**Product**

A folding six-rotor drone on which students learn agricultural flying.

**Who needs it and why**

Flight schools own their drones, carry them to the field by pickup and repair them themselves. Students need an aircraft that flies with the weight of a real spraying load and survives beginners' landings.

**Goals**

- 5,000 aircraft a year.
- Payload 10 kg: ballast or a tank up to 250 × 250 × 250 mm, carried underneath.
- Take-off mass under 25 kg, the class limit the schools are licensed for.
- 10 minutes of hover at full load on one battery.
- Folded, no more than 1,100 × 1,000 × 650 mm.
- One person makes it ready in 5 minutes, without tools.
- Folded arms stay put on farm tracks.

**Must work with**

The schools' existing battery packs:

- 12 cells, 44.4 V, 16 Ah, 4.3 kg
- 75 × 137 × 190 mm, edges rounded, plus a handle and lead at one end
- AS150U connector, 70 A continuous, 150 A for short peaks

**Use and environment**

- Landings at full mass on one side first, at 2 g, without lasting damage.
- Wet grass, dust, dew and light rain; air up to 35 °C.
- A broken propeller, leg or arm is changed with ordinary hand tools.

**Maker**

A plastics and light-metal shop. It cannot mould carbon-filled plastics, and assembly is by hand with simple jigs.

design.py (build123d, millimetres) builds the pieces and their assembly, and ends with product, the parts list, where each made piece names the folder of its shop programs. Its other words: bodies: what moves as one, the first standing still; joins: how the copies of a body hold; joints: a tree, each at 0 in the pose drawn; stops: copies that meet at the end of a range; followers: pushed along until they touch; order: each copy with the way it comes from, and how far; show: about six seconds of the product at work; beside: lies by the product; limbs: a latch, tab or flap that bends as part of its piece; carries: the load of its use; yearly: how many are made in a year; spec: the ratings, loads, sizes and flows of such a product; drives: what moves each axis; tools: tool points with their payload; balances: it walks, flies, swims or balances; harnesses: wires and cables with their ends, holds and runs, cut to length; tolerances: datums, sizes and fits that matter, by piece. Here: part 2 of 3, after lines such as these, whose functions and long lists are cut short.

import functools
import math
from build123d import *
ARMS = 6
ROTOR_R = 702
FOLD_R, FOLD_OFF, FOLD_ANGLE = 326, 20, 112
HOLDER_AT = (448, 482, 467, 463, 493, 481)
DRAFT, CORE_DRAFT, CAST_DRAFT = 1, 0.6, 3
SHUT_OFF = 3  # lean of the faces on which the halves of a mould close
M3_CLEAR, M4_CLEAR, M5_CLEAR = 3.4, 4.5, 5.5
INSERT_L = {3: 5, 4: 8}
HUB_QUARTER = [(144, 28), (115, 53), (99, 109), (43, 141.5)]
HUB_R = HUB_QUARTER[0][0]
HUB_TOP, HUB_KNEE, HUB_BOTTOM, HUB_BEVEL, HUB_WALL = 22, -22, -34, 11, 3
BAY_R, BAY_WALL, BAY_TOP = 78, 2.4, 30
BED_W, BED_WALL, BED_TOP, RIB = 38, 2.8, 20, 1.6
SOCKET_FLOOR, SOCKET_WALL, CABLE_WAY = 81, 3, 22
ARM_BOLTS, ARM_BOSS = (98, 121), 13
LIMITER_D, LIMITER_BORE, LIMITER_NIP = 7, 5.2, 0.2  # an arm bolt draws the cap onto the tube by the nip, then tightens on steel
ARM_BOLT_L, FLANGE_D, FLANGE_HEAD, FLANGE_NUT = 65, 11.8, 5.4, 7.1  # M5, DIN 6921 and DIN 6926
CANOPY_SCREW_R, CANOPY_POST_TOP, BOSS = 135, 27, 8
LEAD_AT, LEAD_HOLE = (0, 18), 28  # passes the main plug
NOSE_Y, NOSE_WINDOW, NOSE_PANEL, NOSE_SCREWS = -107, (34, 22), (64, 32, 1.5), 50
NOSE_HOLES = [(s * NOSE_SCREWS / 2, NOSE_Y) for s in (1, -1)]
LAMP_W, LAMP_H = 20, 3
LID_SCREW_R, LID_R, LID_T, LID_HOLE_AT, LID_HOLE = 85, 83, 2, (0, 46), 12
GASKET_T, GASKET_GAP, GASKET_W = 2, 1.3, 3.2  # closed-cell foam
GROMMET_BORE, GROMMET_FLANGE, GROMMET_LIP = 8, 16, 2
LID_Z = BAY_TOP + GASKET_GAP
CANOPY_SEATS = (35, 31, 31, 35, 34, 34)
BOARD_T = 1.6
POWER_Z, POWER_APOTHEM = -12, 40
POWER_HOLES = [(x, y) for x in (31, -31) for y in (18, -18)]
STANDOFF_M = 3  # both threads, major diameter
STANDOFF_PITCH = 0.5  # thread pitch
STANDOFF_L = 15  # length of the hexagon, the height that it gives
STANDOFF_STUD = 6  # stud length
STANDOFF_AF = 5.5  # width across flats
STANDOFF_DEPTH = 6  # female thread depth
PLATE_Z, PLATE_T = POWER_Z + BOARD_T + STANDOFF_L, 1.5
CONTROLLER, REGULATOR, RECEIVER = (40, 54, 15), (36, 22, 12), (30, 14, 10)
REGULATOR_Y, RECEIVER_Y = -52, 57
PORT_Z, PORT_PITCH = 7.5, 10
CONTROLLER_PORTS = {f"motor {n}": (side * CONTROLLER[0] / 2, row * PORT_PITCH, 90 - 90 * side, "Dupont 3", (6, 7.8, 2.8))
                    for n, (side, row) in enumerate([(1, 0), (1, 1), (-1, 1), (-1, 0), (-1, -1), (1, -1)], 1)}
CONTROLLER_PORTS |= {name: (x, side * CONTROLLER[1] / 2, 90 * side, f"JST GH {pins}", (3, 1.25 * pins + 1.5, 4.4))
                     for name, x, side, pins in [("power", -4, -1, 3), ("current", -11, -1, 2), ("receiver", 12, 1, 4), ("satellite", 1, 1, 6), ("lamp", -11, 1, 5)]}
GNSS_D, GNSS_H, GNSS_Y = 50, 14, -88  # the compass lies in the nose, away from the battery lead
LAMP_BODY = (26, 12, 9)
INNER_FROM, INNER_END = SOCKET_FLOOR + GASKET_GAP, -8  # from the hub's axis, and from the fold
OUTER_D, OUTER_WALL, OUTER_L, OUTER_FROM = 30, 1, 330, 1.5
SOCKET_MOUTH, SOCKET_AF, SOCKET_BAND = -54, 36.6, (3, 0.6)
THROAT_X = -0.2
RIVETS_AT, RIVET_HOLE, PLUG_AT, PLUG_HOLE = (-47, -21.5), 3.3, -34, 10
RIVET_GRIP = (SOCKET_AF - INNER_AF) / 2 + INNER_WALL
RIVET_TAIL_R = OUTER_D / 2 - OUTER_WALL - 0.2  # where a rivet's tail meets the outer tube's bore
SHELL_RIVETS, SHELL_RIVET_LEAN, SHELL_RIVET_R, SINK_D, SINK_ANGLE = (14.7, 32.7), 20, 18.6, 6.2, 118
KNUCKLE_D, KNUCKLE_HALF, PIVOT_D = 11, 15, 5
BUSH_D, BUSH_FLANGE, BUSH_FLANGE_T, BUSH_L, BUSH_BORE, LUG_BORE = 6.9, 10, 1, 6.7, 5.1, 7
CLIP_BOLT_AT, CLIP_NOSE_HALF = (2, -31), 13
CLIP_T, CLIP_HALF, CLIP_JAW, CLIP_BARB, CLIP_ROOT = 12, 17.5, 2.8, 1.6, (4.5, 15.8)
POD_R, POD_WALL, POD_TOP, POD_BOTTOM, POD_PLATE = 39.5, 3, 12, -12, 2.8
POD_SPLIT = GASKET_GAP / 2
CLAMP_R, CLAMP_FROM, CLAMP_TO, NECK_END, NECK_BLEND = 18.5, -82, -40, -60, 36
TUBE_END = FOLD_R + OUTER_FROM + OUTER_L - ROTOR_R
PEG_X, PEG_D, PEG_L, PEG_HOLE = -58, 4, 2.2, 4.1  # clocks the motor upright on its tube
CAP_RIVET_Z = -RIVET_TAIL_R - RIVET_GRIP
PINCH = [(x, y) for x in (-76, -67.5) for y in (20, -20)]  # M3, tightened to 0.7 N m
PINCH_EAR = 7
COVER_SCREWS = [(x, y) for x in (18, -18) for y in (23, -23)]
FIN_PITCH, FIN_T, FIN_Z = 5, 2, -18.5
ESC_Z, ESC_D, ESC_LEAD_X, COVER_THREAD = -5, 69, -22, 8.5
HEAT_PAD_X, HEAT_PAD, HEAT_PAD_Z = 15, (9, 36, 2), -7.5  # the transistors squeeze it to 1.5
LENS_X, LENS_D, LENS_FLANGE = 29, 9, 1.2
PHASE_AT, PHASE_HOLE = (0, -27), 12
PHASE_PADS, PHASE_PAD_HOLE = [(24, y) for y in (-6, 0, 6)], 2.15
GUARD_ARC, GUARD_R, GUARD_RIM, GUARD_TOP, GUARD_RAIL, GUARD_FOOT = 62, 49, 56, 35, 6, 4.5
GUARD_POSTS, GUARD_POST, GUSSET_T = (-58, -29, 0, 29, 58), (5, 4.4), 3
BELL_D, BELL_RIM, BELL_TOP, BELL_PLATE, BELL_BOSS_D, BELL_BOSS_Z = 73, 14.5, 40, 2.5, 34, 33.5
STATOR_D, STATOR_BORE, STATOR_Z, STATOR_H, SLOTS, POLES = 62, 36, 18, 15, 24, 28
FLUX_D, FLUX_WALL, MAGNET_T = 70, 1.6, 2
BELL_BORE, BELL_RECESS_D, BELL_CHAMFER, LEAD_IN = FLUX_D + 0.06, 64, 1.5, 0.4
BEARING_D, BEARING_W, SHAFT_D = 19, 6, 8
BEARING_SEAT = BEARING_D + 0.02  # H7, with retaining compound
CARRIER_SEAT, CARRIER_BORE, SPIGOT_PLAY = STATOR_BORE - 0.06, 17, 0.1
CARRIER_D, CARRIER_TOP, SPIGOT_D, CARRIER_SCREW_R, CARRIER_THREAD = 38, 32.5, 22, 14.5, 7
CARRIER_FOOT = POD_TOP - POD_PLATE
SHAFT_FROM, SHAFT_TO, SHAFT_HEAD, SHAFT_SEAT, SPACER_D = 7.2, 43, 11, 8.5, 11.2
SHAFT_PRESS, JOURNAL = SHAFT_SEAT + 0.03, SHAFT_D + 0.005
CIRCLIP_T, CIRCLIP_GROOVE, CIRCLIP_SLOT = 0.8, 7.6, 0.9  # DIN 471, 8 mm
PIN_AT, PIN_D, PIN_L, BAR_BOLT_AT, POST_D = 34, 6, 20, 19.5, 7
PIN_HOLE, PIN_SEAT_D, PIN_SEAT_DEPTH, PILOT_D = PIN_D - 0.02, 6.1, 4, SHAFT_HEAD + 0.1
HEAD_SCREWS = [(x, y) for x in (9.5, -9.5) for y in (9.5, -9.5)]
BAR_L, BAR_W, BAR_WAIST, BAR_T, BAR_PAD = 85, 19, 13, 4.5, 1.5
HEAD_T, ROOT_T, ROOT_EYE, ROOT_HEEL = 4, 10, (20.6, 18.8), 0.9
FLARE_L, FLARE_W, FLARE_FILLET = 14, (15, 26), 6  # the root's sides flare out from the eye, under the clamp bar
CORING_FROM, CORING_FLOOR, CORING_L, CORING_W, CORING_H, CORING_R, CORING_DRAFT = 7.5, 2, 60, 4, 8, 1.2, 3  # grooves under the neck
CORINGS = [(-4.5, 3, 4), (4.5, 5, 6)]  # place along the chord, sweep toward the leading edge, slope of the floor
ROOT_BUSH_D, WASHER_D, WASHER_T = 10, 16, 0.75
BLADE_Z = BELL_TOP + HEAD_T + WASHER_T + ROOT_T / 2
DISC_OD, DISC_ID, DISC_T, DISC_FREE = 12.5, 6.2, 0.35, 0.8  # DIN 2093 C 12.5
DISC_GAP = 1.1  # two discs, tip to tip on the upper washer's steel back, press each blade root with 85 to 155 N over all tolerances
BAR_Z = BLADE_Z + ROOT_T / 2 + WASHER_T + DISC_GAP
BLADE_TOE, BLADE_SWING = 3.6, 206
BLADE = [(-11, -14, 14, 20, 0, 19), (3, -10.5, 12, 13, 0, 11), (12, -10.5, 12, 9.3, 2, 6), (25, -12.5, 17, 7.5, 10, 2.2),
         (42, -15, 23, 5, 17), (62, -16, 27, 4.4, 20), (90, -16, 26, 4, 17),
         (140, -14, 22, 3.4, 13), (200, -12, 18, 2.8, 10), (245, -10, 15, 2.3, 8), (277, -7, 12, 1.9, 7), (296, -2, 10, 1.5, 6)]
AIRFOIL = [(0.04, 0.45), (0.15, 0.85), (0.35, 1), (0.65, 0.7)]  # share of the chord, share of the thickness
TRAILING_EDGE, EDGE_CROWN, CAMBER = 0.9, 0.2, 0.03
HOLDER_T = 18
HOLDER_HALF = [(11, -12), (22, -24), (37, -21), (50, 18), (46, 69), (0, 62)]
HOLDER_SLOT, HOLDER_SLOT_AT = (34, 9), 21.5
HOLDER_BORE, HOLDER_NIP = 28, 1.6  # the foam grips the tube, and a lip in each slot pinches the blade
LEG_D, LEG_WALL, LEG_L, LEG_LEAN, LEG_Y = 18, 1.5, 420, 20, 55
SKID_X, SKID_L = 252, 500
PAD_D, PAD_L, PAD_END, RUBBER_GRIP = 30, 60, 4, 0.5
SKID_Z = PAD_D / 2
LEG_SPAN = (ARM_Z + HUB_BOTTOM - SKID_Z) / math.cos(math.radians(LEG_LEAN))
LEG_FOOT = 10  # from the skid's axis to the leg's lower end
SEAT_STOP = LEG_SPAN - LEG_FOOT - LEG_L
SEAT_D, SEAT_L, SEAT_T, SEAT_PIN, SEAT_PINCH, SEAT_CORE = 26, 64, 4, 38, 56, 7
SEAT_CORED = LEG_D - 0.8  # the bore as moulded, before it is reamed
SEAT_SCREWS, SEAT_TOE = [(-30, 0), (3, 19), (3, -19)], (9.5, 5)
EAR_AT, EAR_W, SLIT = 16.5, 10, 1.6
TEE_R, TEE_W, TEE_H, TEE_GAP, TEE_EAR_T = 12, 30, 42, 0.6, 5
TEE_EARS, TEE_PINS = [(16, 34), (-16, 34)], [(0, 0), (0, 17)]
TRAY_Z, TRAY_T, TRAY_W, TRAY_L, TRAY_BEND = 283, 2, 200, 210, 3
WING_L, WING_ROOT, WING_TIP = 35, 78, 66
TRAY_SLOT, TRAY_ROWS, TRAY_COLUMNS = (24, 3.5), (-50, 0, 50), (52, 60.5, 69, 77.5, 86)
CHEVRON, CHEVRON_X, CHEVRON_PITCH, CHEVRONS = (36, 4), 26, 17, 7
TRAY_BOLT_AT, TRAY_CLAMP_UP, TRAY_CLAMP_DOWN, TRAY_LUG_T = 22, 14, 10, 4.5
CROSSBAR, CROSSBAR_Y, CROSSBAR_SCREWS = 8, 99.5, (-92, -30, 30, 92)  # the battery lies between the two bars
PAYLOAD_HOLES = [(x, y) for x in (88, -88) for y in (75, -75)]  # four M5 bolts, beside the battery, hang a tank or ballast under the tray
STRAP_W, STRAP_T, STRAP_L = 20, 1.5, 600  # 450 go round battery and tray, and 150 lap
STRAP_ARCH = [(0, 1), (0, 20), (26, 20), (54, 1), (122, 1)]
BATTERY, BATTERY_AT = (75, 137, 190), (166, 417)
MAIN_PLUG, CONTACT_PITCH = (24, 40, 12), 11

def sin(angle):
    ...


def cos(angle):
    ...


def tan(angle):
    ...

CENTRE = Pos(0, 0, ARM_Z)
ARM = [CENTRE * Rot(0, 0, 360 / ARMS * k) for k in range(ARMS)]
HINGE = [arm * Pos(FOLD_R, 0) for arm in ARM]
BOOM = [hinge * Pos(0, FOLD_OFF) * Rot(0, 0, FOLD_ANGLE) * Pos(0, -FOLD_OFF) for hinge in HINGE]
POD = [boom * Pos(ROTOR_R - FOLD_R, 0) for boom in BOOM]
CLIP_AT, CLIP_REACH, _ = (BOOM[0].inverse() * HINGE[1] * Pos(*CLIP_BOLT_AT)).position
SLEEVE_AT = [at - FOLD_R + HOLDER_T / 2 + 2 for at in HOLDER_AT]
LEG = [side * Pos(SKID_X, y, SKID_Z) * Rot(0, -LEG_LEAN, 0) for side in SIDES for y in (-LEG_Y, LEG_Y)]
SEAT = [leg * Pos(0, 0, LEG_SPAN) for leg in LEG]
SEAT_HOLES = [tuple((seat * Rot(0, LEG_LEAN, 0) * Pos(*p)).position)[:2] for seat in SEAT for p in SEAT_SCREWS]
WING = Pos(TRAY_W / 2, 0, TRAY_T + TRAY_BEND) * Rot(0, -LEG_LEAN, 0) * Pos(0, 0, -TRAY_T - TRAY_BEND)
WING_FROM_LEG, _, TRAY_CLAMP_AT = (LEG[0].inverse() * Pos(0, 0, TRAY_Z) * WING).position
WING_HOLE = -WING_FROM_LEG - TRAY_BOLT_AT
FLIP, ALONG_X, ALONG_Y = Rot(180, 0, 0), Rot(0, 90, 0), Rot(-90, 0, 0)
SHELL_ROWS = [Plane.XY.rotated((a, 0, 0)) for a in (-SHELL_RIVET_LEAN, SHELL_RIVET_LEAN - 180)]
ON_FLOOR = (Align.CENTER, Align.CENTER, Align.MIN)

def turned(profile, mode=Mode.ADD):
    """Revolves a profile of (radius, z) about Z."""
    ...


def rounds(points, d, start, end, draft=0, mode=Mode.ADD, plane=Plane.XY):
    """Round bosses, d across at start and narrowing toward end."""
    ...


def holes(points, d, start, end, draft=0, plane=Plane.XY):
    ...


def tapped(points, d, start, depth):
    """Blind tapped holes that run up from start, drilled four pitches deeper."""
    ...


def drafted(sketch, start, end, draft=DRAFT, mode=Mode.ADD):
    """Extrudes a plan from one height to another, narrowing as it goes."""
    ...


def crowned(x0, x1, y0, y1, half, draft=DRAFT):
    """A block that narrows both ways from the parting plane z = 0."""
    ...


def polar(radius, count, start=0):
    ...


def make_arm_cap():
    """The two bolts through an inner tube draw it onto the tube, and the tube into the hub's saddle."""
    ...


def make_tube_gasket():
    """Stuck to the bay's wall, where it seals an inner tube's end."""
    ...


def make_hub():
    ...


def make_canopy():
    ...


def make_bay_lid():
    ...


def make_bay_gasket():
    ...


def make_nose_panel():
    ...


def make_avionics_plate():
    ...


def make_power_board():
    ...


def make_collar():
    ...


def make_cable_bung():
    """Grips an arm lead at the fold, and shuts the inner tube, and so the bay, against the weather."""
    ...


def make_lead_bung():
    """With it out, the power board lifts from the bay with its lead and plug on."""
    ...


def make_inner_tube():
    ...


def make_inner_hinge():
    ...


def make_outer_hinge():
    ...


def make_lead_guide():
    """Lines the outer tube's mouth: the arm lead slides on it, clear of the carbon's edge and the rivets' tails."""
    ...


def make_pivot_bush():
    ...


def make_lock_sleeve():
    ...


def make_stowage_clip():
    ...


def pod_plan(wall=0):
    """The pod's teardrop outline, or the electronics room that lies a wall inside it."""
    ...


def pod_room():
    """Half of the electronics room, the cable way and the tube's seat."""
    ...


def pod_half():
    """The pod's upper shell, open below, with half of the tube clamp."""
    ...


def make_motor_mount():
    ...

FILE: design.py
def clamp_cap_casting():
    with BuildPart() as cap:
        add(pod_half().mirror(Plane.XY))
        add(crowned(2 * CLAMP_FROM, TUBE_END - 0.2, -POD_R, POD_R, 2 * CLAMP_R, 2), mode=Mode.INTERSECT)
        rounds([(PEG_X, 0)], BOSS + 1, 1 - CLAMP_R, CAP_RIVET_Z, 10)
    return cap.part


def make_clamp_cap():
    """The clamp's lower jaw: it touches only the tube, so the pinch screws close on nothing else."""
    with BuildPart() as cap:
        add(clamp_cap_casting())
        holes(PINCH, 3, -PINCH_EAR, 0)
        holes([(PEG_X, 0)], RIVET_HOLE, CAP_RIVET_Z, 0)
    return cap.part


def pod_cover_casting():
    floor = POD_BOTTOM + POD_PLATE
    with BuildPart() as cover:
        drafted(pod_plan(), -POD_SPLIT, POD_BOTTOM, CAST_DRAFT)
        add(crowned(TUBE_END + 0.9, 2 * POD_R, -2 * POD_R, 2 * POD_R, CLAMP_R, 2), mode=Mode.INTERSECT)
        add(pod_room().mirror(Plane.XY), mode=Mode.SUBTRACT)
        with BuildSketch(mode=Mode.PRIVATE) as fins:
            for x in range(-28, 19, FIN_PITCH):
                reach = math.sqrt((POD_R - 6) ** 2 - x**2)
                if abs(abs(x) - COVER_SCREWS[0][0]) < 7:  # stops short of the screw bosses
                    reach = COVER_SCREWS[0][1] - 6.5
                with Locations((x, 0)):
                    SlotOverall(2 * reach, FIN_T, rotation=90)
        drafted(fins.sketch, POD_BOTTOM, FIN_Z, CAST_DRAFT)
        rounds(COVER_SCREWS, BOSS, POD_BOTTOM, FIN_Z, CAST_DRAFT)
        rounds(COVER_SCREWS, BOSS - 1, floor, ESC_Z, CAST_DRAFT)
        with BuildSketch(Plane.XY.offset(floor)):  # seat of the heat pad
            with Locations((HEAT_PAD_X, 0)):
                RectangleRounded(HEAT_PAD[0] + 2, HEAT_PAD[1] + 7, 2)
        extrude(amount=HEAT_PAD_Z - floor, taper=CAST_DRAFT)
    return cover.part


def make_pod_cover():
    with BuildPart() as cover:
        add(pod_cover_casting())
        holes(COVER_SCREWS, M3_CLEAR, FIN_Z, ESC_Z)
        holes([(LENS_X, 0)], LENS_D, POD_BOTTOM, POD_BOTTOM + POD_PLATE)
    return cover.part


def make_pod_gasket():
    with BuildPart() as gasket:
        with BuildSketch():
            add(pod_plan(0.2))
            add(pod_plan(0.2 + GASKET_W), mode=Mode.SUBTRACT)
            with Locations((TUBE_END, 0)):
                Rectangle(4 * GASKET_W, PHASE_HOLE + 2 * GROMMET_LIP, mode=Mode.SUBTRACT)
        extrude(amount=GASKET_T)
    return gasket.part


def make_esc_board():
    with BuildPart() as board:
        Cylinder(ESC_D / 2, BOARD_T, align=ON_FLOOR)
        holes(COVER_SCREWS, 3.2, 0, BOARD_T)
        holes(PHASE_PADS, PHASE_PAD_HOLE, 0, BOARD_T)
    return board.part


def make_lens():
    r = LENS_D / 2 - 0.05
    with BuildPart() as lens:
        turned([(0, -6), (r - 1.5, -5.6), (r - 0.2, -4.5), (r, -POD_PLATE), (r, 0), (r + 1.5, 0), (r + 1.5, LENS_FLANGE), (r - 1.4, LENS_FLANGE), (r - 1.7, -4), (0, -4.5)])
    return lens.part


def guard_wall(z):
    """Radius of the posts' outer faces at a height."""
    return GUARD_R + (z - FIN_Z) * tan(SHUT_OFF)


def guard_gusset():
    """Rises from a spoke toward the pod's underside."""
    with BuildPart() as gusset:
        for z, start, end, thick in ((FIN_Z, POD_R - 4, GUARD_R - 6, GUSSET_T), (POD_BOTTOM - 0.3, POD_R - 3.8, POD_R - 1, GUSSET_T - 0.4)):
            with BuildSketch(Plane.XY.offset(z)):
                with Locations(((start + end) / 2, 0)):
                    Rectangle(end - start, thick)
        loft()
    return gusset.part


def make_guard():
    foot, rail, gusset = FIN_Z - GUARD_FOOT, GUARD_TOP - GUARD_RAIL, guard_gusset()
    with BuildPart() as guard:
        with BuildSketch(Plane.XY.offset(FIN_Z)):
            with Locations([Rot(0, 0, a) * Pos(GUARD_R, 0) for a in GUARD_POSTS]):
                Rectangle(3 * GUARD_POST[0], GUARD_POST[1])
        extrude(amount=GUARD_TOP - FIN_Z - 0.5, taper=CORE_DRAFT)
        turned([(GUARD_R - GUARD_POST[0], FIN_Z), (GUARD_R, FIN_Z), (guard_wall(rail), rail), (guard_wall(rail) + 1, rail), (guard_wall(rail) + 1, GUARD_TOP),
                (guard_wall(GUARD_TOP) - GUARD_POST[0], GUARD_TOP)], Mode.INTERSECT)
        turned([(guard_wall(rail), rail), (GUARD_RIM, rail), (GUARD_RIM - 0.1, rail + 2), (GUARD_RIM - 2.5, GUARD_TOP), (guard_wall(GUARD_TOP), GUARD_TOP)])
        with BuildSketch(Plane.XY.offset(foot)):
            for radius, mode in ((GUARD_R, Mode.ADD), (GUARD_R - 3, Mode.SUBTRACT), (POD_R + 1.5, Mode.ADD), (POD_R - 6, Mode.SUBTRACT)):
                Circle(radius, mode=mode)
            with Locations([Rot(0, 0, a) * Pos(GUARD_R - 7.5, 0) for a in GUARD_POSTS]):
                Trapezoid(10, 12, 77, rotation=-90)
            for x, y in COVER_SCREWS[:2]:
                SlotCenterPoint((1.08 * x, 1.08 * y), (x, y), BOSS + 2)
        extrude(amount=GUARD_FOOT)
        with Locations([Rot(0, 0, a) for a in GUARD_POSTS]):
            add(gusset)
        with BuildSketch(Plane.XY.offset(foot)):
            Polygon((0, 0), (99 * cos(GUARD_ARC), -99 * sin(GUARD_ARC)), (99, 0), (99 * cos(GUARD_ARC), 99 * sin(GUARD_ARC)), align=None)
        extrude(amount=GUARD_TOP - foot + 1, taper=CORE_DRAFT, mode=Mode.INTERSECT)
        holes(COVER_SCREWS[:2], M3_CLEAR, foot, FIN_Z)
    return guard.part


def make_stator_carrier():
    seat, bore, spigot, way = CARRIER_SEAT / 2, BEARING_SEAT / 2, (SPIGOT_D - SPIGOT_PLAY) / 2, CARRIER_BORE / 2
    foot, top = CARRIER_FOOT, CARRIER_TOP
    with BuildPart() as carrier:
        turned([(bore + LEAD_IN, foot), (spigot - LEAD_IN, foot), (spigot, foot + LEAD_IN), (spigot, POD_TOP), (CARRIER_D / 2, POD_TOP), (CARRIER_D / 2, STATOR_Z),
                (seat, STATOR_Z), (seat, top - LEAD_IN), (seat - LEAD_IN, top), (bore + LEAD_IN, top), (bore, top - LEAD_IN), (bore, top - BEARING_W),
                (way, top - BEARING_W), (way, foot + BEARING_W), (bore, foot + BEARING_W), (bore, foot + LEAD_IN)])
        tapped(polar(CARRIER_SCREW_R, 4, 45), 3, POD_TOP, CARRIER_THREAD)
    return carrier.part


def bell_recess(rim):
    """The forged ring of room over the windings, as a section that opens downward to rim."""
    under, outer, boss = BELL_TOP - BELL_PLATE, BELL_RECESS_D / 2, BELL_BOSS_D / 2
    with BuildSketch(Plane.XZ) as recess:
        Polygon((boss, rim), (outer, rim), (outer, BELL_BOSS_Z - 1), (outer - 3, under), (boss + 3, under), (boss, BELL_BOSS_Z - 1), align=None)
        fillet(recess.vertices().group_by(Axis.Y)[-1], 4)
    return recess.sketch


def make_bell():
    outer, ring, seat = BELL_D / 2, BELL_BORE / 2, STATOR_Z + STATOR_H
    with BuildPart() as bell:
        turned([(SHAFT_SEAT / 2, BELL_BOSS_Z), (ring - 1.5, BELL_BOSS_Z), (ring - 1, seat), (ring, seat), (ring, BELL_RIM + LEAD_IN), (ring + LEAD_IN, BELL_RIM),
                (outer, BELL_RIM), (outer, BELL_TOP - BELL_CHAMFER), (outer - BELL_CHAMFER, BELL_TOP), (SHAFT_SEAT / 2, BELL_TOP)])
        revolve(bell_recess(BELL_RIM), Axis.Z, mode=Mode.SUBTRACT)
        holes(HEAD_SCREWS, 3, BELL_BOSS_Z, BELL_TOP)
    return bell.part


def make_shaft():
    """The head takes the thrust from the bell, and the circlip hands it to the lower bearing."""
    r, press, head, groove = JOURNAL / 2, SHAFT_PRESS / 2, SHAFT_HEAD / 2, CARRIER_FOOT - CIRCLIP_SLOT
    with BuildPart() as shaft:
        turned([(0, SHAFT_FROM), (r - LEAD_IN, SHAFT_FROM), (r, SHAFT_FROM + LEAD_IN), (r, groove), (CIRCLIP_GROOVE / 2, groove), (CIRCLIP_GROOVE / 2, CARRIER_FOOT),
                (r, CARRIER_FOOT), (r, BELL_BOSS_Z), (press, BELL_BOSS_Z + LEAD_IN), (press, BELL_TOP), (head, BELL_TOP),
                (head, SHAFT_TO - LEAD_IN), (head - LEAD_IN, SHAFT_TO), (0, SHAFT_TO)])
    return shaft.part


def make_bearing_spacer():
    """Sets the bell down on the upper bearing's inner ring alone."""
    with BuildPart() as spacer:
        with BuildSketch():
            Circle(SPACER_D / 2)
            Circle((SHAFT_D + 0.1) / 2, mode=Mode.SUBTRACT)
        extrude(amount=BELL_BOSS_Z - CARRIER_TOP)
    return spacer.part


def bar_plan():
    """The waisted outline of the clamp bar."""
    with BuildSketch() as plan:
        Rectangle(BAR_WAIST, 2 * PIN_AT)
        with GridLocations(0, BAR_L - 28, 1, 2):
            SlotOverall(28, BAR_W, rotation=90)
        fillet(plan.vertices().filter_by(lambda v: abs(abs(v.X) - BAR_WAIST / 2) < 0.01), 6)
    return plan.sketch


def blade_hub_plan():
    with BuildSketch() as plan:
        SlotOverall(BAR_L, BAR_W, rotation=90)
        with Locations(HEAD_SCREWS):
            Circle(4.5)
        fillet(plan.vertices().filter_by(lambda v: abs(abs(v.X) - BAR_W / 2) < 0.01 and abs(v.Y) < BAR_BOLT_AT), 3.3)
    return plan.sketch


def make_blade_hub():
    posts, top = [(0, s * BAR_BOLT_AT) for s in (1, -1)], BAR_Z - BELL_TOP
    with BuildPart() as hub:
        extrude(blade_hub_plan(), HEAD_T)
        rounds(posts, POST_D, HEAD_T, top)
        holes(posts, 4, 0, top)
        holes([(0, s * PIN_AT) for s in (1, -1)], PIN_HOLE, 0, HEAD_T)
        holes([(0, 0)], PILOT_D, 0, HEAD_T)
        holes(HEAD_SCREWS, M3_CLEAR, 0, HEAD_T)
    return hub.part


def bar_pads():
    with BuildSketch() as pads:
        with GridLocations(0, BAR_L - 30, 1, 2):
            SlotOverall(25, BAR_W - 7, rotation=90)
    return pads.sketch


def make_clamp_bar():
    with BuildPart() as bar:
        extrude(bar_plan(), BAR_T)
        extrude(bar_pads(), BAR_T + BAR_PAD)
        holes([(0, s * BAR_BOLT_AT) for s in (1, -1)], M4_CLEAR, 0, BAR_T + BAR_PAD)
        holes([(0, s * PIN_AT) for s in (1, -1)], PIN_SEAT_D, 0, PIN_SEAT_DEPTH)
    return bar.part


def blade_section(hand, station, lead, trail, thick, angle, edge=TRAILING_EDGE):
    """An aerofoil across the blade, with a blunt trailing edge that is crowned for draft where it thickens."""
    def point(share, lift):
        y = lead + share * (trail - lead)
        return Vector(station, -hand * y, lift - y * tan(angle) + 4 * CAMBER * (trail - lead) * share * (1 - share) * min(angle / 6, 1))

    corner = 1 - EDGE_CROWN * (edge - TRAILING_EDGE) / (trail - lead)
    sides = [(share, (edge + full * (thick - edge)) / 2) for share, full in AIRFOIL + [(1, 0)]]
    points = [point(min(s, corner), t) for s, t in reversed(sides)] + [point(0, 0)] + [point(min(s, corner), -t) for s, t in sides]
    steps = [-math.sqrt(s) for s, _ in reversed(sides)] + [0] + [math.sqrt(s) for s, _ in sides]
    return Wire([Edge.make_spline(points, parameters=[1 + s for s in steps]), Edge.make_spline([points[-1], point(1, 0), points[0]], parameters=[0, 1, 2])])


def blade_aerofoil(hand):
    with BuildPart() as aerofoil:
        loft([Face(blade_section(hand, *row)) for row in BLADE])
    return aerofoil.part


def blade_corings(hand):
    """Two grooves that core the neck out to three ribs, and run out along the span into the underside."""
    with BuildPart() as groove:
        with BuildSketch(Plane.XY.offset(-CORING_H)):
            SlotOverall(CORING_L, CORING_W, align=(Align.MIN, Align.CENTER))
        extrude(amount=CORING_H, taper=CORING_DRAFT)
        fillet(groove.edges().group_by(Axis.Z)[-1], CORING_R)
    return [Pos(CORING_FROM, -hand * y, CORING_FLOOR) * Rot(0, 0, hand * sweep) * Rot(0, slope, 0) * groove.part for y, sweep, slope in CORINGS]


def blade_moulding(hand):
    """Hand 1 turns anticlockwise, seen from above. The eye is cut out of the aerofoil's swollen root, so that its faces run into the neck without a step."""
    span, corings = BLADE[-1][0], blade_corings(hand)
    with BuildPart() as blade:
        with BuildSketch() as root:  # the eye is thicker at the heel, where the pin bears
            with Locations((-ROOT_HEEL, 0)):
                SlotOverall(*ROOT_EYE, rotation=90)
            Polygon((0, -FLARE_W[0] / 2), (FLARE_L, -FLARE_W[1] / 2), (FLARE_L, FLARE_W[1] / 2), (0, FLARE_W[0] / 2), align=None)
            fillet(root.vertices().group_by(Axis.X)[-2], FLARE_FILLET)
        extrude(amount=ROOT_T / 2, taper=2)
        mirror(about=Plane.XY)
        with Locations((FLARE_L - 1, 0)):
            Box(span, span, span, align=(Align.MIN, Align.CENTER, Align.CENTER))
        add(blade_aerofoil(hand), mode=Mode.INTERSECT)
        add(corings, mode=Mode.SUBTRACT)
        for side in (1, -1):
            holes([(0, 0)], ROOT_BUSH_D - 0.3, 0, side * ROOT_T / 2, -CORE_DRAFT)
    return blade.part


def propeller_blade(hand):
    with BuildPart() as blade:
        add(blade_moulding(hand))
        holes([(0, 0)], ROOT_BUSH_D, -ROOT_T, ROOT_T)
    return blade.part


def make_blade_ccw():
    return propeller_blade(1)


def make_blade_cw():
    return propeller_blade(-1)


def make_blade_holder():
    with BuildPart() as holder:
        with BuildSketch() as face:
            Polygon(*HOLDER_HALF, *[(-x, y) for x, y in reversed(HOLDER_HALF[:-1])], align=None)
            fillet(face.vertices().filter_by(lambda v: abs(v.X) > OUTER_D / 2), 6)
            fillet(face.vertices().filter_by(lambda v: abs(v.X) < 1), 60)
            Circle(HOLDER_BORE / 2, mode=Mode.SUBTRACT)
            Rectangle(2 * HOLDER_HALF[0][0], OUTER_D, align=(Align.CENTER, Align.MAX), mode=Mode.SUBTRACT)
            with PolarLocations(OUTER_D / 2 + 1, 4, 22.5, 180):  # reliefs that let the jaws spread
                SlotOverall(12, 5, mode=Mode.SUBTRACT)
            with Locations([(s * HOLDER_SLOT_AT, BLADE_Z) for s in (1, -1)]):
                RectangleRounded(*HOLDER_SLOT, 2, mode=Mode.SUBTRACT)
        extrude(amount=HOLDER_T)
        foot, edge = HOLDER_SLOT[1] / 2 + 0.5, HOLDER_NIP / 2
        with BuildSketch(Plane.YZ.shift_origin((0, BLADE_Z, 0))):  # lips
            Polygon((foot, 0), (foot, HOLDER_T), (edge, 2 * HOLDER_T / 3), (edge, HOLDER_T / 3), align=None)
            mirror(about=Plane.YZ)
        extrude(amount=HOLDER_SLOT_AT + HOLDER_SLOT[0] / 2 + 1, both=True)
    return holder.part


# ---------------------------------------------------------------- Landing gear
SEAT_FACE = Plane.XY.rotated((0, LEG_LEAN, 0))  # the hub's underside, as the leg sees it


def pinch_ring():
    """The outline of a collar round a leg, with its ears."""
    with BuildSketch() as ring:
        Circle(SEAT_D / 2)
        RectangleRounded(EAR_AT + 5.5, EAR_W, 1.5, align=(Align.MIN, Align.CENTER))
    return ring.sketch


def slit(start, end, side=1):
    """Opens a collar between its ears."""
    wide = abs(end - start) * tan(CORE_DRAFT)
    with BuildSketch(Plane.YZ) as gap:
        Polygon((-SLIT / 2, start), (SLIT / 2, start), (SLIT / 2 + wide, end), (-SLIT / 2 - wide, end), align=None)
    extrude(gap.sketch, EAR_AT + 6, dir=(side, 0, 0), mode=Mode.SUBTRACT)


def leg_seat_moulding():
    with BuildPart() as seat:
        drafted(Rot(0, 0, 180) * pinch_ring(), 10, -SEAT_L, CORE_DRAFT)  # the ears look inboard
        split(bisect_by=SEAT_FACE.offset(-1), keep=Keep.BOTTOM)
        for drop, edge in ((0, 6.4), (SEAT_T / cos(LEG_LEAN), 6.2)):
            with BuildSketch(Plane(Pos(0, 0, -drop) * SEAT_FACE.location)):
                Polygon(*SEAT_SCREWS[:2], SEAT_TOE, (SEAT_TOE[0], -SEAT_TOE[1]), SEAT_SCREWS[2], align=None)
                offset(amount=edge)
        loft()
        holes([(0, 0)], SEAT_CORED, -SEAT_STOP, -SEAT_L, -CORE_DRAFT)
        for start in (-SEAT_STOP, 3 - SEAT_STOP):  # the ledge that the leg stops on
            holes([(0, 0)], SEAT_CORED, start, 1.5 - SEAT_STOP, 59)
            holes([(0, 0)], LEG_D - 3 * LEG_WALL, start, 1.5 - SEAT_STOP, CAST_DRAFT)
        holes([(0, 0)], LEG_D, 3 - SEAT_STOP, 10, -CORE_DRAFT)
        slit(-SEAT_PIN - 5, -SEAT_L, -1)
        holes([(0.5 - EAR_AT, 0)], SEAT_CORE, 10, -SEAT_PIN - 2, CORE_DRAFT)
    return seat.part


def make_leg_seat():
    with BuildPart() as seat:
        add(leg_seat_moulding())
        holes([(0, 0)], LEG_D, -SEAT_STOP, -SEAT_L)
        holes(SEAT_SCREWS, M4_CLEAR, 0, -SEAT_T, plane=SEAT_FACE)
        holes([(0, -SEAT_PIN)], M3_CLEAR, -SEAT_D, SEAT_D, plane=Plane.XZ)
        holes([(-EAR_AT, -SEAT_PINCH)], M4_CLEAR, -SEAT_D, SEAT_D, plane=Plane.XZ)
    return seat.part


def tray_clamp_moulding():
    with BuildPart() as clamp:
        with BuildSketch(mode=Mode.PRIVATE) as lug:
            SlotCenterPoint((-TRAY_BOLT_AT / 2, 0), (0, 0), 20)
        drafted(lug.sketch, 0, -TRAY_LUG_T)
        for end in (TRAY_CLAMP_UP, -TRAY_CLAMP_DOWN):
            drafted(pinch_ring(), 0, end, CORE_DRAFT)
            holes([(0, 0)], LEG_D, 0, end, -CORE_DRAFT)
            slit(0, end)
        holes([(-TRAY_BOLT_AT, 0)], M4_CLEAR, 0, -TRAY_LUG_T, -DRAFT)
    return clamp.part


def make_tray_clamp():
    with BuildPart() as clamp:
        add(tray_clamp_moulding())
        holes([(EAR_AT, 0)], M4_CLEAR, -SEAT_D, SEAT_D, plane=Plane.XZ)
    return clamp.part


def tee_cores():
    """The seats of skid and leg, and the screw holes."""
    with BuildPart() as cores:
        rounds([(0, 0)], LEG_D, -TEE_W, TEE_W, plane=Plane.YZ)
        rounds([(0, 0)], LEG_D + 0.02, -1, -TEE_H - 2, plane=Plane.XZ)
        add(crowned(-TEE_W / 2 - 1, TEE_W / 2 + 1, -TEE_W, TEE_H + 1, TEE_R, SHUT_OFF), mode=Mode.INTERSECT)
        rounds(TEE_EARS + TEE_PINS, M3_CLEAR + 0.3, 0, TEE_R + 1, CORE_DRAFT)
    return cores.part

def make_tee_half():
    """X runs along the skid and Y up the leg."""
    with BuildPart() as tee:
        rounds([(0, 0)], 2 * TEE_R, -TEE_W, TEE_W, plane=Plane.YZ)
        rounds([(0, 0)], 2 * TEE_R - 1, 0, -TEE_H - 1, plane=Plane.XZ)
        add(crowned(-TEE_W / 2, TEE_W / 2, -TEE_W, TEE_H, TEE_W), mode=Mode.INTERSECT)
        split(bisect_by=Plane.XY.offset(TEE_GAP / 2))
        with BuildSketch(Plane.XY.offset(TEE_GAP / 2)):
            SlotCenterPoint((0, TEE_EARS[0][1]), TEE_EARS[0], 9)
        extrude(amount=TEE_EAR_T - TEE_GAP / 2, taper=DRAFT)
        rounds(TEE_PINS, BOSS, LEG_D / 2 - 2, TEE_R + 0.5, DRAFT)
        add(tee_cores(), mode=Mode.SUBTRACT)
    return tee.part


def make_leg():
    with BuildPart() as leg:
        rounds([(0, 0)], LEG_D, LEG_FOOT, LEG_FOOT + LEG_L)
        holes([(0, 0)], LEG_D - 2 * LEG_WALL, LEG_FOOT, LEG_FOOT + LEG_L)
        holes([TEE_PINS[1]], M3_CLEAR, -LEG_D, LEG_D, plane=Plane.YZ)
        holes([(0, LEG_SPAN - SEAT_PIN)], M3_CLEAR, -LEG_D, LEG_D, plane=Plane.XZ)
    return leg.part


def make_skid():
    with BuildPart() as skid:
        rounds([(0, 0)], LEG_D, -SKID_L / 2, SKID_L / 2, plane=Plane.XZ)
        holes([(0, 0)], LEG_D - 2 * LEG_WALL, -SKID_L / 2, SKID_L / 2, plane=Plane.XZ)
        holes([(LEG_Y, 0), (-LEG_Y, 0)], M3_CLEAR, -LEG_D, LEG_D, plane=Plane.YZ)
    return skid.part


def make_skid_pad():
    with BuildPart() as pad:
        Cylinder(PAD_D / 2, PAD_L, align=ON_FLOOR)
        fillet(pad.edges().filter_by(GeomType.CIRCLE), 3)
        with Locations([(0, 0, z) for end in (7, 13) for z in (end, PAD_L - end)]):
            Torus(PAD_D / 2 + 0.5, 1.5, mode=Mode.SUBTRACT)
        holes([(0, 0)], LEG_D - RUBBER_GRIP, PAD_END, PAD_L)
    return pad.part


def tray_floor():
    with BuildSketch() as floor:
        RectangleRounded(TRAY_W, TRAY_L, 3)
        with Locations([(x, y) for y in TRAY_ROWS for x in (0, *TRAY_COLUMNS, *(-c for c in TRAY_COLUMNS))]):
            SlotOverall(*TRAY_SLOT, rotation=90, mode=Mode.SUBTRACT)
        for side in (1, -1):
            with Locations((side * CHEVRON_X, 0)):
                with GridLocations(0, CHEVRON_PITCH, 1, CHEVRONS):
                    SlotOverall(*CHEVRON, rotation=-45 * side, mode=Mode.SUBTRACT)
        with Locations([(x, s * CROSSBAR_Y) for x in CROSSBAR_SCREWS for s in (1, -1)]):
            Circle(M3_CLEAR / 2, mode=Mode.SUBTRACT)
        with Locations(PAYLOAD_HOLES):
            Circle(M5_CLEAR / 2, mode=Mode.SUBTRACT)
    return floor.sketch


def tray_wing():
    with BuildSketch() as wing:
        Polygon((0, -WING_ROOT), (WING_L, -WING_TIP), (WING_L, WING_TIP), (0, WING_ROOT), align=None)
        fillet(wing.vertices().group_by(Axis.X)[-1], 5)
        with Locations((WING_HOLE, LEG_Y), (WING_HOLE, -LEG_Y)):
            Circle(M4_CLEAR / 2, mode=Mode.SUBTRACT)
    return wing.sketch


def make_tray():
    with BuildPart() as tray:
        extrude(WING * tray_wing(), TRAY_T)
        with BuildSketch(Plane.YZ.offset(TRAY_W / 2)):
            Rectangle(2 * WING_ROOT, TRAY_T, align=(Align.CENTER, Align.MIN))
        revolve(axis=Axis((TRAY_W / 2, 0, TRAY_T + TRAY_BEND), (0, -1, 0)), revolution_arc=LEG_LEAN)
        mirror(about=Plane.YZ)
        extrude(tray_floor(), TRAY_T)
    return tray.part


def make_crossbar():
    with BuildPart() as bar:
        Box(TRAY_W, CROSSBAR, CROSSBAR)
        holes([(x, 0) for x in CROSSBAR_SCREWS], 3, -CROSSBAR, CROSSBAR)
    return bar.part


# ---------------------------------------------------------------- Bought parts
def make_screw(d, length, cap=False):
    """ISO 7380 button head, or ISO 4762 cap head."""
    tip = [(0, -length), (0.38 * d, -length), (d / 2, 0.12 * d - length), (d / 2, 0)]
    top = d if cap else 0.55 * d
    with BuildPart() as screw:
        if cap:
            turned(tip + [(0.75 * d + 0.5, 0), (0.75 * d + 0.5, 0.9 * d), (0.67 * d + 0.5, top), (0, top)])
        else:
            turned(tip + [(0.95 * d, 0), (0.95 * d, 0.08 * d), (0.86 * d, 0.22 * d), (0.42 * d, top), (0, top)])
        with BuildSketch(Plane.XY.offset(top)):
            RegularPolygon(d / 4 + (0.5 if cap else 0.25), 6, major_radius=False)
        extrude(amount=-0.6 * top, mode=Mode.SUBTRACT)
    return screw.part


def make_lock_nut(d):
    """ISO 10511."""
    flats, body, top = {3: (5.5, 2.4, 4), 4: (7, 3.2, 5), 5: (8, 4.7, 6.2)}[d]
    with BuildPart() as nut:
        with BuildSketch():
            RegularPolygon(flats / 2, 6, major_radius=False, rotation=30)
        extrude(amount=body)
        rounds([(0, 0)], 0.94 * flats, body, top, 15)
        holes([(0, 0)], d, 0, top)
    return nut.part


def flanged_hexagon():
    with BuildPart() as head:
        with BuildSketch():
            RegularPolygon(4, 6, major_radius=False)
        extrude(amount=FLANGE_HEAD)
        turned([(0, 0), (FLANGE_D / 2, 0), (FLANGE_D / 2, 1), (3.9, 1.9), (0, 1.9)])
    return head.part


def make_arm_bolt():
    with BuildPart() as bolt:
        add(flanged_hexagon())
        turned([(0, -ARM_BOLT_L), (1.9, -ARM_BOLT_L), (2.5, 0.6 - ARM_BOLT_L), (2.5, 0), (0, 0)])
    return bolt.part


def make_arm_nut():
    with BuildPart() as nut:
        add(flanged_hexagon())
        rounds([(0, 0)], 7.5, FLANGE_HEAD, FLANGE_NUT, 15)
        holes([(0, 0)], 5, 0, FLANGE_NUT)
    return nut.part


def make_ring(outer, bore, start, end):
    """Washers, bushes, inserts and bearing rings."""
    with BuildPart() as ring:
        rounds([(0, 0)], outer, start, end)
        holes([(0, 0)], bore, start, end)
    return ring.part


def make_outer_tube():
    """The holes at both ends are drilled in one jig, which sets the rotor's axis parallel to the fold's."""
    with BuildPart() as tube:
        with BuildSketch(Plane.YZ.offset(OUTER_FROM)):
            Circle(OUTER_D / 2)
            Circle(OUTER_D / 2 - OUTER_WALL, mode=Mode.SUBTRACT)
        extrude(amount=OUTER_L)
        for plane in SHELL_ROWS:
            holes([(x, 0) for x in SHELL_RIVETS], RIVET_HOLE, 0, OUTER_D, plane=plane)
        for d, end in ((PEG_HOLE, OUTER_D), (RIVET_HOLE, -OUTER_D)):
            holes([(ROTOR_R - FOLD_R + PEG_X, 0)], d, 0, end)
    return tube.part


def make_blade_pin():
    with BuildPart() as pin:
        Cylinder(PIN_D / 2, PIN_L, align=ON_FLOOR)
        chamfer(pin.edges().filter_by(GeomType.CIRCLE), 0.6)
    return pin.part


def make_disc_spring():
    with BuildPart() as disc:
        turned([(DISC_OD / 2, 0), (DISC_OD / 2, DISC_T), (DISC_ID / 2, DISC_FREE), (DISC_ID / 2, DISC_FREE - DISC_T)])
    return disc.part


def rivet_tail(grip):
    return [(1.6, -grip), (2.3, -grip), (2.3, -grip - 1.5), (1.4, -grip - 3.2), (0, -grip - 3.2)]


def make_rivet():
    """Dome-head blind rivet 3.2, as set."""
    with BuildPart() as rivet:
        turned([(0, 0.4), (1, 0.4), (1, 1.3), (2.2, 1.05), (3.35, 0.45), (3.35, 0), (1.6, 0), *rivet_tail(RIVET_GRIP)])
    return rivet.part


def make_flush_rivet():
    """Countersunk blind rivet 3.2, as set."""
    with BuildPart() as rivet:
        turned([(0, -0.6), (1, -0.6), (1, 0), (SINK_D / 2, 0), (1.6, (1.6 - SINK_D / 2) / tan(SINK_ANGLE / 2)), *rivet_tail(SHELL_RIVET_R - RIVET_TAIL_R)])
    return rivet.part


def make_hose_plug():
    """Shuts the hole that a sprayer's hose would use."""
    r = (PLUG_HOLE + RUBBER_GRIP) / 2
    with BuildPart() as plug:
        turned([(0, 1.6), (r + 1, 1.6), (r + 1.8, 1), (r + 1.8, 0), (r, 0), (r, -RIVET_GRIP), (r - 1, -RIVET_GRIP - 1), (0, -RIVET_GRIP - 1)])
    return plug.part


def make_grommet(hole, panel):
    r, lip, bore, flange = hole / 2, GROMMET_LIP, GROMMET_BORE / 2, GROMMET_FLANGE / 2
    with BuildPart() as grommet:
        turned([(bore, lip), (flange, lip), (flange, 0), (r, 0), (r, -panel), (flange, -panel), (flange, -panel - lip), (bore, -panel - lip)])
        fillet(grommet.edges().filter_by(GeomType.CIRCLE).group_by(SortBy.RADIUS)[-1], 0.4 * lip)
    return grommet.part


def make_circlip():
    with BuildPart() as clip:
        with BuildSketch():
            with Locations((0, 0.3)):
                Circle(CIRCLIP_GROOVE / 2 + 1.2)
            with Locations((0, -4.6)):
                RectangleRounded(6.6, 4.2, 1)
            Circle(CIRCLIP_GROOVE / 2, mode=Mode.SUBTRACT)
            Rectangle(1.8, 2 * SHAFT_D, align=(Align.CENTER, Align.MAX), mode=Mode.SUBTRACT)
            with Locations((2.1, -5.4), (-2.1, -5.4)):
                Circle(0.6, mode=Mode.SUBTRACT)
        extrude(amount=CIRCLIP_T)
    return clip.part


def make_standoff():
    up, down = (Align.CENTER, Align.CENTER, Align.MIN), (Align.CENTER, Align.CENTER, Align.MAX)
    with BuildPart() as standoff:
        Cylinder(0.59 * STANDOFF_AF, STANDOFF_L, align=up)
        chamfer(standoff.edges().filter_by(GeomType.CIRCLE), 0.08 * STANDOFF_AF)  # turned ends, which cut the hexagon's corners
        with BuildSketch():
            RegularPolygon(STANDOFF_AF / 2, 6, major_radius=False, rotation=30)
        extrude(amount=STANDOFF_L, mode=Mode.INTERSECT)
        with Locations((0, 0, STANDOFF_L)):
            Cylinder(STANDOFF_M / 2, STANDOFF_DEPTH, align=down, mode=Mode.SUBTRACT)  # female thread, at its major diameter
        Cylinder(STANDOFF_M / 2 - 0.65 * STANDOFF_PITCH, 1.5 * STANDOFF_PITCH, align=down)  # undercut
        with Locations((0, 0, -1.5 * STANDOFF_PITCH)):
            Cylinder(STANDOFF_M / 2, STANDOFF_STUD - 1.5 * STANDOFF_PITCH, align=down)  # stud
        chamfer(standoff.edges().group_by(Axis.Z)[0], 0.6 * STANDOFF_PITCH)
    return standoff.part


def make_stator():
    with BuildPart() as stator:
        with BuildSketch():
            Circle(STATOR_D / 2)
            Circle(STATOR_D / 2 - 1.2, mode=Mode.SUBTRACT)
            with PolarLocations(STATOR_D / 2, SLOTS, 180 / SLOTS):
                Rectangle(5, 1.8, mode=Mode.SUBTRACT)
            with PolarLocations(STATOR_D / 2 - 6, SLOTS):
                Rectangle(10.4, 2.6)
            Circle(STATOR_BORE / 2 + 2.5)
            Circle(STATOR_BORE / 2, mode=Mode.SUBTRACT)
        extrude(amount=STATOR_H)
        with BuildSketch([Plane.YZ.rotated((0, 0, 360 / SLOTS * k)).offset(STATOR_BORE / 2 + 3.3) for k in range(SLOTS)]):  # a coil on each tooth
            with Locations((0, STATOR_H / 2)):
                RectangleRounded(5.2, STATOR_H + 5, 2)
        extrude(amount=8)
    return stator.part


def make_magnet_ring():
    inner = FLUX_D / 2 - FLUX_WALL
    with BuildPart() as ring:
        with BuildSketch():
            Circle(FLUX_D / 2)
            Circle(inner - MAGNET_T, mode=Mode.SUBTRACT)
            with PolarLocations(inner - MAGNET_T, POLES):
                Rectangle(2 * MAGNET_T, 1.4, mode=Mode.SUBTRACT)
        extrude(amount=STATOR_H)
    return ring.part


def make_case(length, width, height):
    """A bought unit in a plain case."""
    with BuildPart() as case:
        with BuildSketch():
            RectangleRounded(length, width, 2)
        extrude(amount=height)
    return case.part


def make_flight_controller():
    with BuildPart() as controller:
        add(make_case(*CONTROLLER))
        for x, y, angle, _, recess in CONTROLLER_PORTS.values():
            with Locations(Pos(x, y, PORT_Z) * Rot(0, 0, angle)):
                Box(*recess, align=(Align.MAX, Align.CENTER, Align.CENTER), mode=Mode.SUBTRACT)
    return controller.part


def make_main_plug(pins):
    """One half of an AS150U pair with its two 7 mm contacts; the mouth looks along Y."""
    width, length, height = MAIN_PLUG
    contacts = [(s * CONTACT_PITCH / 2, height / 2) for s in (1, -1)]
    with BuildPart() as plug:
        with BuildSketch(Plane.XZ):
            RectangleRounded(width, height, 3, align=(Align.CENTER, Align.MIN))
        extrude(amount=length / 2, both=True)
        holes([(s * (width / 2 + 0.3), y) for s in (1, -1) for y in range(-16, 0, 3)], 2, 0, height)  # finger grooves
        holes(contacts, 9.5 if pins else 7, -length / 2, -length / 4, plane=Plane.XZ)
        if pins:
            rounds(contacts, 7, 1 - length / 2, -length / 4, plane=Plane.XZ)
    return plug.part


def make_gnss():
    with BuildPart() as puck:
        Cylinder(GNSS_D / 2, GNSS_H, align=ON_FLOOR)
        fillet(puck.edges().sort_by(Axis.Z)[-1], 5)
    return puck.part


def make_status_lamp():
    with BuildPart() as lamp:
        Box(*LAMP_BODY, align=(Align.CENTER, Align.MAX, Align.CENTER))
        Box(LAMP_W - 0.4, HUB_WALL + 2, LAMP_H - 0.2, align=(Align.CENTER, Align.MIN, Align.MIN))
    return lamp.part


def make_strap(enters, rises, hang):
    """Runs under the tray between two slots, and laps over the battery."""
    side, under, over = math.copysign(1, rises - enters), -TRAY_T - STRAP_T / 2, STRAP_T / 2
    leaves = rises + side * (TRAY_COLUMNS[1] - TRAY_COLUMNS[0])
    arch, tail = [(enters + side * x, 0, z) for x, z in STRAP_ARCH], [(leaves + x, 0, z) for x, z in hang]
    with BuildPart() as strap:
        with BuildLine() as path:
            Spline(*tail, tangents=((0, 0, -1), (Vector(tail[-1]) - Vector(tail[-2])).normalized()))
            FilletPolyline(tail[0], (leaves, 0, over), (rises, 0, over), (rises, 0, under), (enters, 0, under), arch[0], radius=1.2)
            FilletPolyline(*arch, radius=15)
            bight = TangentArc(arch[-1], Vector(arch[-1]) + (0, 0, 2 * STRAP_T), tangent=(side, 0, 0))
            PolarLine(bight @ 1, STRAP_L - sum(edge.length for edge in path.edges()), 90 + 90 * side)
        with BuildSketch(Plane(tail[0])):
            Rectangle(STRAP_T, STRAP_W)
        sweep()
    return strap.part


def make_battery():
    width, length, height = BATTERY
    with BuildPart() as battery:
        Box(*BATTERY, align=ON_FLOOR)
        fillet(battery.edges(), 6)
        with BuildSketch(Plane.YZ.offset(2)):  # carrying handle
            with Locations((0, height)):
                RectangleRounded(length - 16, 64, 16)
                RectangleRounded(length - 40, 44, 8, mode=Mode.SUBTRACT)
        extrude(amount=26)
        with Locations([(15, y, height + 32) for y in range(-40, 41, 10)]):  # grooves of the grip
            Box(20, 4, 3, mode=Mode.SUBTRACT)
        with Locations((-width / 4, length / 2 - 18, height)):  # lead outlet
            Box(20, 30, 16)
        with BuildSketch(Plane((-width / 4, -length / 5, height))):  # charge gauge
            RectangleRounded(16, 56, 4)
        extrude(amount=2)
        rounds([(-width / 4, -length / 5 - 19)], 7, height + 2, height + 3)
        holes([(-width / 4, y - length / 5) for y in range(-7, 21, 9)], 3, height + 1, height + 2)
        with BuildSketch(Plane.XY.offset(12), Plane.XY.offset(height - 28)):  # seams of the two end caps
            Rectangle(width, length)
            RectangleRounded(width - 1.6, length - 1.6, 5.2, mode=Mode.SUBTRACT)
        extrude(amount=1, mode=Mode.SUBTRACT)
    return battery.part


# ---------------------------------------------------------------- Places
def spots(frames, points, z, turn=Rot(0, 0, 0)):
    return [frame * Pos(x, y, z) * turn for frame in frames for x, y in points]


HAND = [1 if k % 2 == 0 else -1 for k in range(ARMS)]  # 1 turns anticlockwise
BLADES = [[pod * Pos(0, s * PIN_AT, BLADE_Z) * Rot(0, 0, 180 + s * BLADE_TOE) for s in (1, -1)] for pod in POD]
BLADE_PINS = [(0, PIN_AT), (0, -PIN_AT)]
RIVETS = [at * Rot(a, 0, 0) * Pos(x, 0, SOCKET_AF / 2) for at in HINGE for a in (0, 90, 180, 270) for x in RIVETS_AT]
FLUSH_RIVETS = [at * row.location * Pos(x, 0, SHELL_RIVET_R) for at in BOOM for row in SHELL_ROWS for x in SHELL_RIVETS]
ARM_BOLT_SPOTS = [(r, 0) for r in ARM_BOLTS]
CLIP = [BOOM[k - 1] * Pos(CLIP_AT, 0) * Plane.YZ.location for k in range(ARMS)]
BEARINGS_Z = (CARRIER_FOOT, CARRIER_TOP - BEARING_W)
TEE = [leg * Plane.YZ.location for leg in LEG]
TRAY_CLAMP = [leg * Pos(0, 0, TRAY_CLAMP_AT) for leg in LEG]
SEAT_EAR = EAR_W / 2 - (SEAT_PINCH + 6) * tan(CORE_DRAFT)
SEAT_SIDE = SEAT_D / 2 - (SEAT_PIN + 7) * tan(CORE_DRAFT)
PADS = {end: [Pos(s * SKID_X, end * (SKID_L / 2 + PAD_END), SKID_Z) * Rot(90 * end, 0, 0) for s in (1, -1)] for end in (1, -1)}
DECK = PLATE_Z + PLATE_T
LAMP = CENTRE * Pos(0, HUB_QUARTER[-1][1] - HUB_WALL - 0.18, HUB_TOP - LAMP_H)
TRAY_TOP = TRAY_Z + TRAY_T

if __name__ == "__main__":
    screw, nut, ring, grommet, case = (functools.cache(f) for f in (make_screw, make_lock_nut, make_ring, make_grommet, make_case))
    insert = {d: ring(d + 1, d, 0, -length) for d, length in INSERT_L.items()}
    collar, inner_tube, inner_hinge, outer_hinge = make_collar(), make_inner_tube(), make_inner_hinge(), make_outer_hinge()
    rivet, hose_plug, bush, sleeve, clip = make_rivet(), make_hose_plug(), make_pivot_bush(), make_lock_sleeve(), make_stowage_clip()
    mount, cover, pod_gasket, esc, lens, guard = make_motor_mount(), make_pod_cover(), make_pod_gasket(), make_esc_board(), make_lens(), make_guard()
    carrier, stator, magnets, bell, shaft, circlip = make_stator_carrier(), make_stator(), make_magnet_ring(), make_bell(), make_shaft(), make_circlip()
    blade_hub, clamp_bar, pin, holder = make_blade_hub(), make_clamp_bar(), make_blade_pin(), make_blade_holder()
    blade_ccw, blade_cw, spacer, disc = make_blade_ccw(), make_blade_cw(), make_bearing_spacer(), make_disc_spring()
    seat, leg, tray_clamp, tee, skid, pad = make_leg_seat(), make_leg(), make_tray_clamp(), make_tee_half(), make_skid(), make_skid_pad()
    crossbar, bung, standoff, arm_cap, tube_gasket = make_crossbar(), make_cable_bung(), make_standoff(), make_arm_cap(), make_tube_gasket()
    outer_tube, flush_rivet, guide, cap = make_outer_tube(), make_flush_rivet(), make_lead_guide(), make_clamp_cap()
    arm_bolt, arm_nut = make_arm_bolt(), make_arm_nut()
    assembly = Compound(children=[
        CENTRE * make_hub(),  # Hub-1
        CENTRE * make_canopy(),  # Canopy-1
        *[at * insert[3] for at in spots(ARM, [(CANOPY_SCREW_R, 0)], CANOPY_POST_TOP)],  # Insert M3
        *[at * insert[3] for at in spots(ARM, [(LID_SCREW_R, 0)], LID_Z) + spots([CENTRE], POWER_HOLES, POWER_Z)],  # Insert M3
        *[at * insert[3] for at in spots([CENTRE], NOSE_HOLES, HUB_BOTTOM, FLIP)],  # Insert M3
        *[at * insert[4] for at in spots([CENTRE], SEAT_HOLES, HUB_BOTTOM, FLIP)],  # Insert M4
        *[arm * Pos(CANOPY_SCREW_R, 0, z) * screw(3, 14) for arm, z in zip(ARM, CANOPY_SEATS)],  # Canopy screw
        CENTRE * Pos(0, 0, LID_Z) * make_bay_lid(),  # Bay lid-1
        CENTRE * Pos(0, 0, BAY_TOP + (GASKET_GAP - GASKET_T) / 2) * make_bay_gasket(),  # Bay gasket-1
        *[at * screw(3, 8) for at in spots(ARM, [(LID_SCREW_R, 0)], LID_Z + LID_T)],  # Lid screw
        CENTRE * Pos(*LID_HOLE_AT, LID_Z + LID_T) * grommet(LID_HOLE, LID_T),  # Lid grommet-1
        CENTRE * Pos(*LEAD_AT, HUB_BOTTOM) * FLIP * make_lead_bung(),  # Lead grommet-1
        CENTRE * Pos(0, NOSE_Y, HUB_BOTTOM - NOSE_PANEL[2]) * make_nose_panel(),  # Nose panel-1
        *[at * screw(3, 6) for at in spots([CENTRE], NOSE_HOLES, HUB_BOTTOM - NOSE_PANEL[2], FLIP)],  # Nose screw
        CENTRE * Pos(0, 0, POWER_Z) * make_power_board(),  # Power board-1
        *[at * standoff for at in spots([CENTRE], POWER_HOLES, POWER_Z + BOARD_T)],  # Standoff
        CENTRE * Pos(0, 0, PLATE_Z) * make_avionics_plate(),  # Avionics plate-1
        *[at * screw(3, 6) for at in spots([CENTRE], POWER_HOLES, DECK)],  # Plate screw
        CENTRE * Pos(0, 0, DECK) * make_flight_controller(),  # Flight controller-1
        CENTRE * Pos(0, REGULATOR_Y, DECK) * case(*REGULATOR),  # Regulator-1
        CENTRE * Pos(0, RECEIVER_Y, DECK) * case(*RECEIVER),  # Receiver-1
        CENTRE * Pos(0, GNSS_Y, LID_Z + LID_T) * make_gnss(),  # Satellite module-1
        LAMP * make_status_lamp(),  # Status lamp-1
        *[arm * inner_tube for arm in ARM],  # Inner tube
        *[arm * Pos((SOCKET_FLOOR + INNER_FROM - GASKET_T) / 2, 0) * ALONG_X * tube_gasket for arm in ARM],  # Tube gasket
        *[arm * arm_cap for arm in ARM],  # Arm cap
        *[arm * Pos(HUB_R - 0.2, 0) * ALONG_X * collar for arm in ARM],  # Collar
        *[at * Pos(THROAT_X, 0) * Plane.YZ.location * bung for at in HINGE],  # Cable bung
        *[at * ring(LIMITER_D, LIMITER_BORE, 0, BED_TOP - HUB_BOTTOM - LIMITER_NIP) for at in spots(ARM, ARM_BOLT_SPOTS, HUB_BOTTOM)],  # Compression limiter
        *[at * arm_bolt for at in spots(ARM, ARM_BOLT_SPOTS, BED_TOP)],  # Arm bolt
        *[at * arm_nut for at in spots(ARM, ARM_BOLT_SPOTS, HUB_BOTTOM, FLIP)],  # Arm nut
        *[at * inner_hinge for at in HINGE],  # Inner hinge
        *[at * rivet for at in RIVETS],  # Rivet
        *[at * Rot(a, 0, 0) * Pos(PLUG_AT, 0, SOCKET_AF / 2) * hose_plug for at in HINGE for a in (0, 180)],  # Hose plug
        *[at * clip for at in CLIP],  # Stowage clip
        *[at * screw(3, 40, True) for at in spots(HINGE, [CLIP_BOLT_AT], CLIP_HALF)],  # Clip bolt
        *[at * nut(3) for at in spots(HINGE, [CLIP_BOLT_AT], -CLIP_HALF, FLIP)],  # Clip nut
        *[at * outer_hinge for at in BOOM],  # Outer hinge
        *[at * Pos(0, FOLD_OFF) * Rot(a, 0, 0) * Pos(0, 0, KNUCKLE_HALF) * bush for at in BOOM for a in (0, 180)],  # Pivot bush
        *[at * screw(5, 55) for at in spots(BOOM, [(0, FOLD_OFF)], KNUCKLE_HALF + BUSH_L + BUSH_FLANGE_T)],  # Pivot bolt
        *[at * nut(5) for at in spots(BOOM, [(0, FOLD_OFF)], -KNUCKLE_HALF - BUSH_L - BUSH_FLANGE_T, FLIP)],  # Pivot nut
        *[at * outer_tube for at in BOOM],  # Outer tube
        *[at * flush_rivet for at in FLUSH_RIVETS],  # Flush rivet
        *[at * ALONG_X * guide for at in BOOM],  # Lead guide
        *[at * Pos(x, 0) * ALONG_X * sleeve for at, x in zip(BOOM, SLEEVE_AT)],  # Lock sleeve
        *[at * mount for at in POD],  # Motor mount
        *[at * cap for at in POD],  # Clamp cap
        *[at * rivet for at in spots(POD, [(PEG_X, 0)], CAP_RIVET_Z, FLIP)],  # Pod rivet
        *[at * cover for at in POD],  # Pod cover
        *[at * Pos(0, 0, -GASKET_T / 2) * pod_gasket for at in POD],  # Pod gasket
        *[at * Pos(0, 0, ESC_Z) * esc for at in POD],  # Speed controller
        *[at * Pos(HEAT_PAD_X, 0, HEAT_PAD_Z) * case(*HEAT_PAD) for at in POD],  # Heat pad
        *[at * Pos(LENS_X, 0, POD_BOTTOM + POD_PLATE) * lens for at in POD],  # Lens
        *[at * Pos(*PHASE_AT, POD_TOP) * grommet(PHASE_HOLE, POD_PLATE) for at in POD],  # Phase grommet
        *[at * Pos(TUBE_END + POD_WALL + 0.4, 0) * ALONG_X * grommet(PHASE_HOLE, POD_WALL) for at in POD],  # Pod grommet
        *[at * guard for at in POD],  # Guard
        *[at * screw(3, 14, True) for at in spots(POD, PINCH, PINCH_EAR)],  # Pinch screw
        *[at * screw(3, 25) for at in spots(POD, COVER_SCREWS[:2], FIN_Z - GUARD_FOOT, FLIP)],  # Guard screw
        *[at * screw(3, 20) for at in spots(POD, COVER_SCREWS[2:], FIN_Z, FLIP)],  # Cover screw
        *[at * carrier for at in POD],  # Stator carrier
        *[at * screw(3, 8) for at in spots(POD, polar(CARRIER_SCREW_R, 4, 45), CARRIER_FOOT, FLIP)],  # Carrier screw
        *[at * Pos(0, 0, STATOR_Z) * stator for at in POD],  # Stator
        *[at * Pos(0, 0, z) * ring(BEARING_D, 12, 0, BEARING_W) for at in POD for z in BEARINGS_Z],  # Bearing outer ring
        *[at * Pos(0, 0, z) * ring(11.5, SHAFT_D, 0, BEARING_W) for at in POD for z in BEARINGS_Z],  # Bearing inner ring
        *[at * Pos(0, 0, STATOR_Z) * magnets for at in POD],  # Magnet rotor
        *[at * bell for at in POD],  # Bell
        *[at * shaft for at in POD],  # Motor shaft
        *[at * Pos(0, 0, CARRIER_TOP) * spacer for at in POD],  # Bearing spacer
        *[at * Pos(0, 0, CARRIER_FOOT - CIRCLIP_T) * circlip for at in POD],  # Circlip
        *[at * Pos(0, 0, BELL_TOP) * blade_hub for at in POD],  # Blade hub
        *[at * screw(3, 10) for at in spots(POD, HEAD_SCREWS, BELL_TOP + HEAD_T)],  # Blade hub screw
        *[at * pin for at in spots(POD, BLADE_PINS, BELL_TOP + 0.1)],  # Blade pin
        *[at * ring(WASHER_D, DISC_ID, 0, WASHER_T) for pod in POD for z in (BELL_TOP + HEAD_T, BLADE_Z + ROOT_T / 2) for at in spots([pod], BLADE_PINS, z)],  # Friction washer
        *[at * ring(ROOT_BUSH_D, PIN_D + 0.05, -ROOT_T / 2, ROOT_T / 2) for pair in BLADES for at in pair],  # Blade bush
        *[at * Rot(a, 0, 0) * Pos(0, 0, -DISC_FREE) * disc for at in spots(POD, BLADE_PINS, BAR_Z - DISC_GAP / 2) for a in (0, 180)],  # Disc spring
        *[at * blade_ccw for pair in BLADES[0::2] for at in pair],  # Propeller blade CCW
        *[at * blade_cw for pair in BLADES[1::2] for at in pair],  # Propeller blade CW
        *[at * Pos(0, 0, BAR_Z) * clamp_bar for at in POD],  # Clamp bar
        *[at * screw(4, 16) for at in spots(POD, [(0, BAR_BOLT_AT), (0, -BAR_BOLT_AT)], BAR_Z + BAR_T + BAR_PAD)],  # Clamp bar screw
        *[at * Pos(x - FOLD_R - HOLDER_T / 2, 0) * Plane.YZ.location * holder for at, x in zip(BOOM, HOLDER_AT)],  # Foam holder
        *[at * seat for at in SEAT],  # Leg seat
        *[at * screw(4, 12) for at in spots([CENTRE], SEAT_HOLES, HUB_BOTTOM - SEAT_T, FLIP)],  # Seat screw
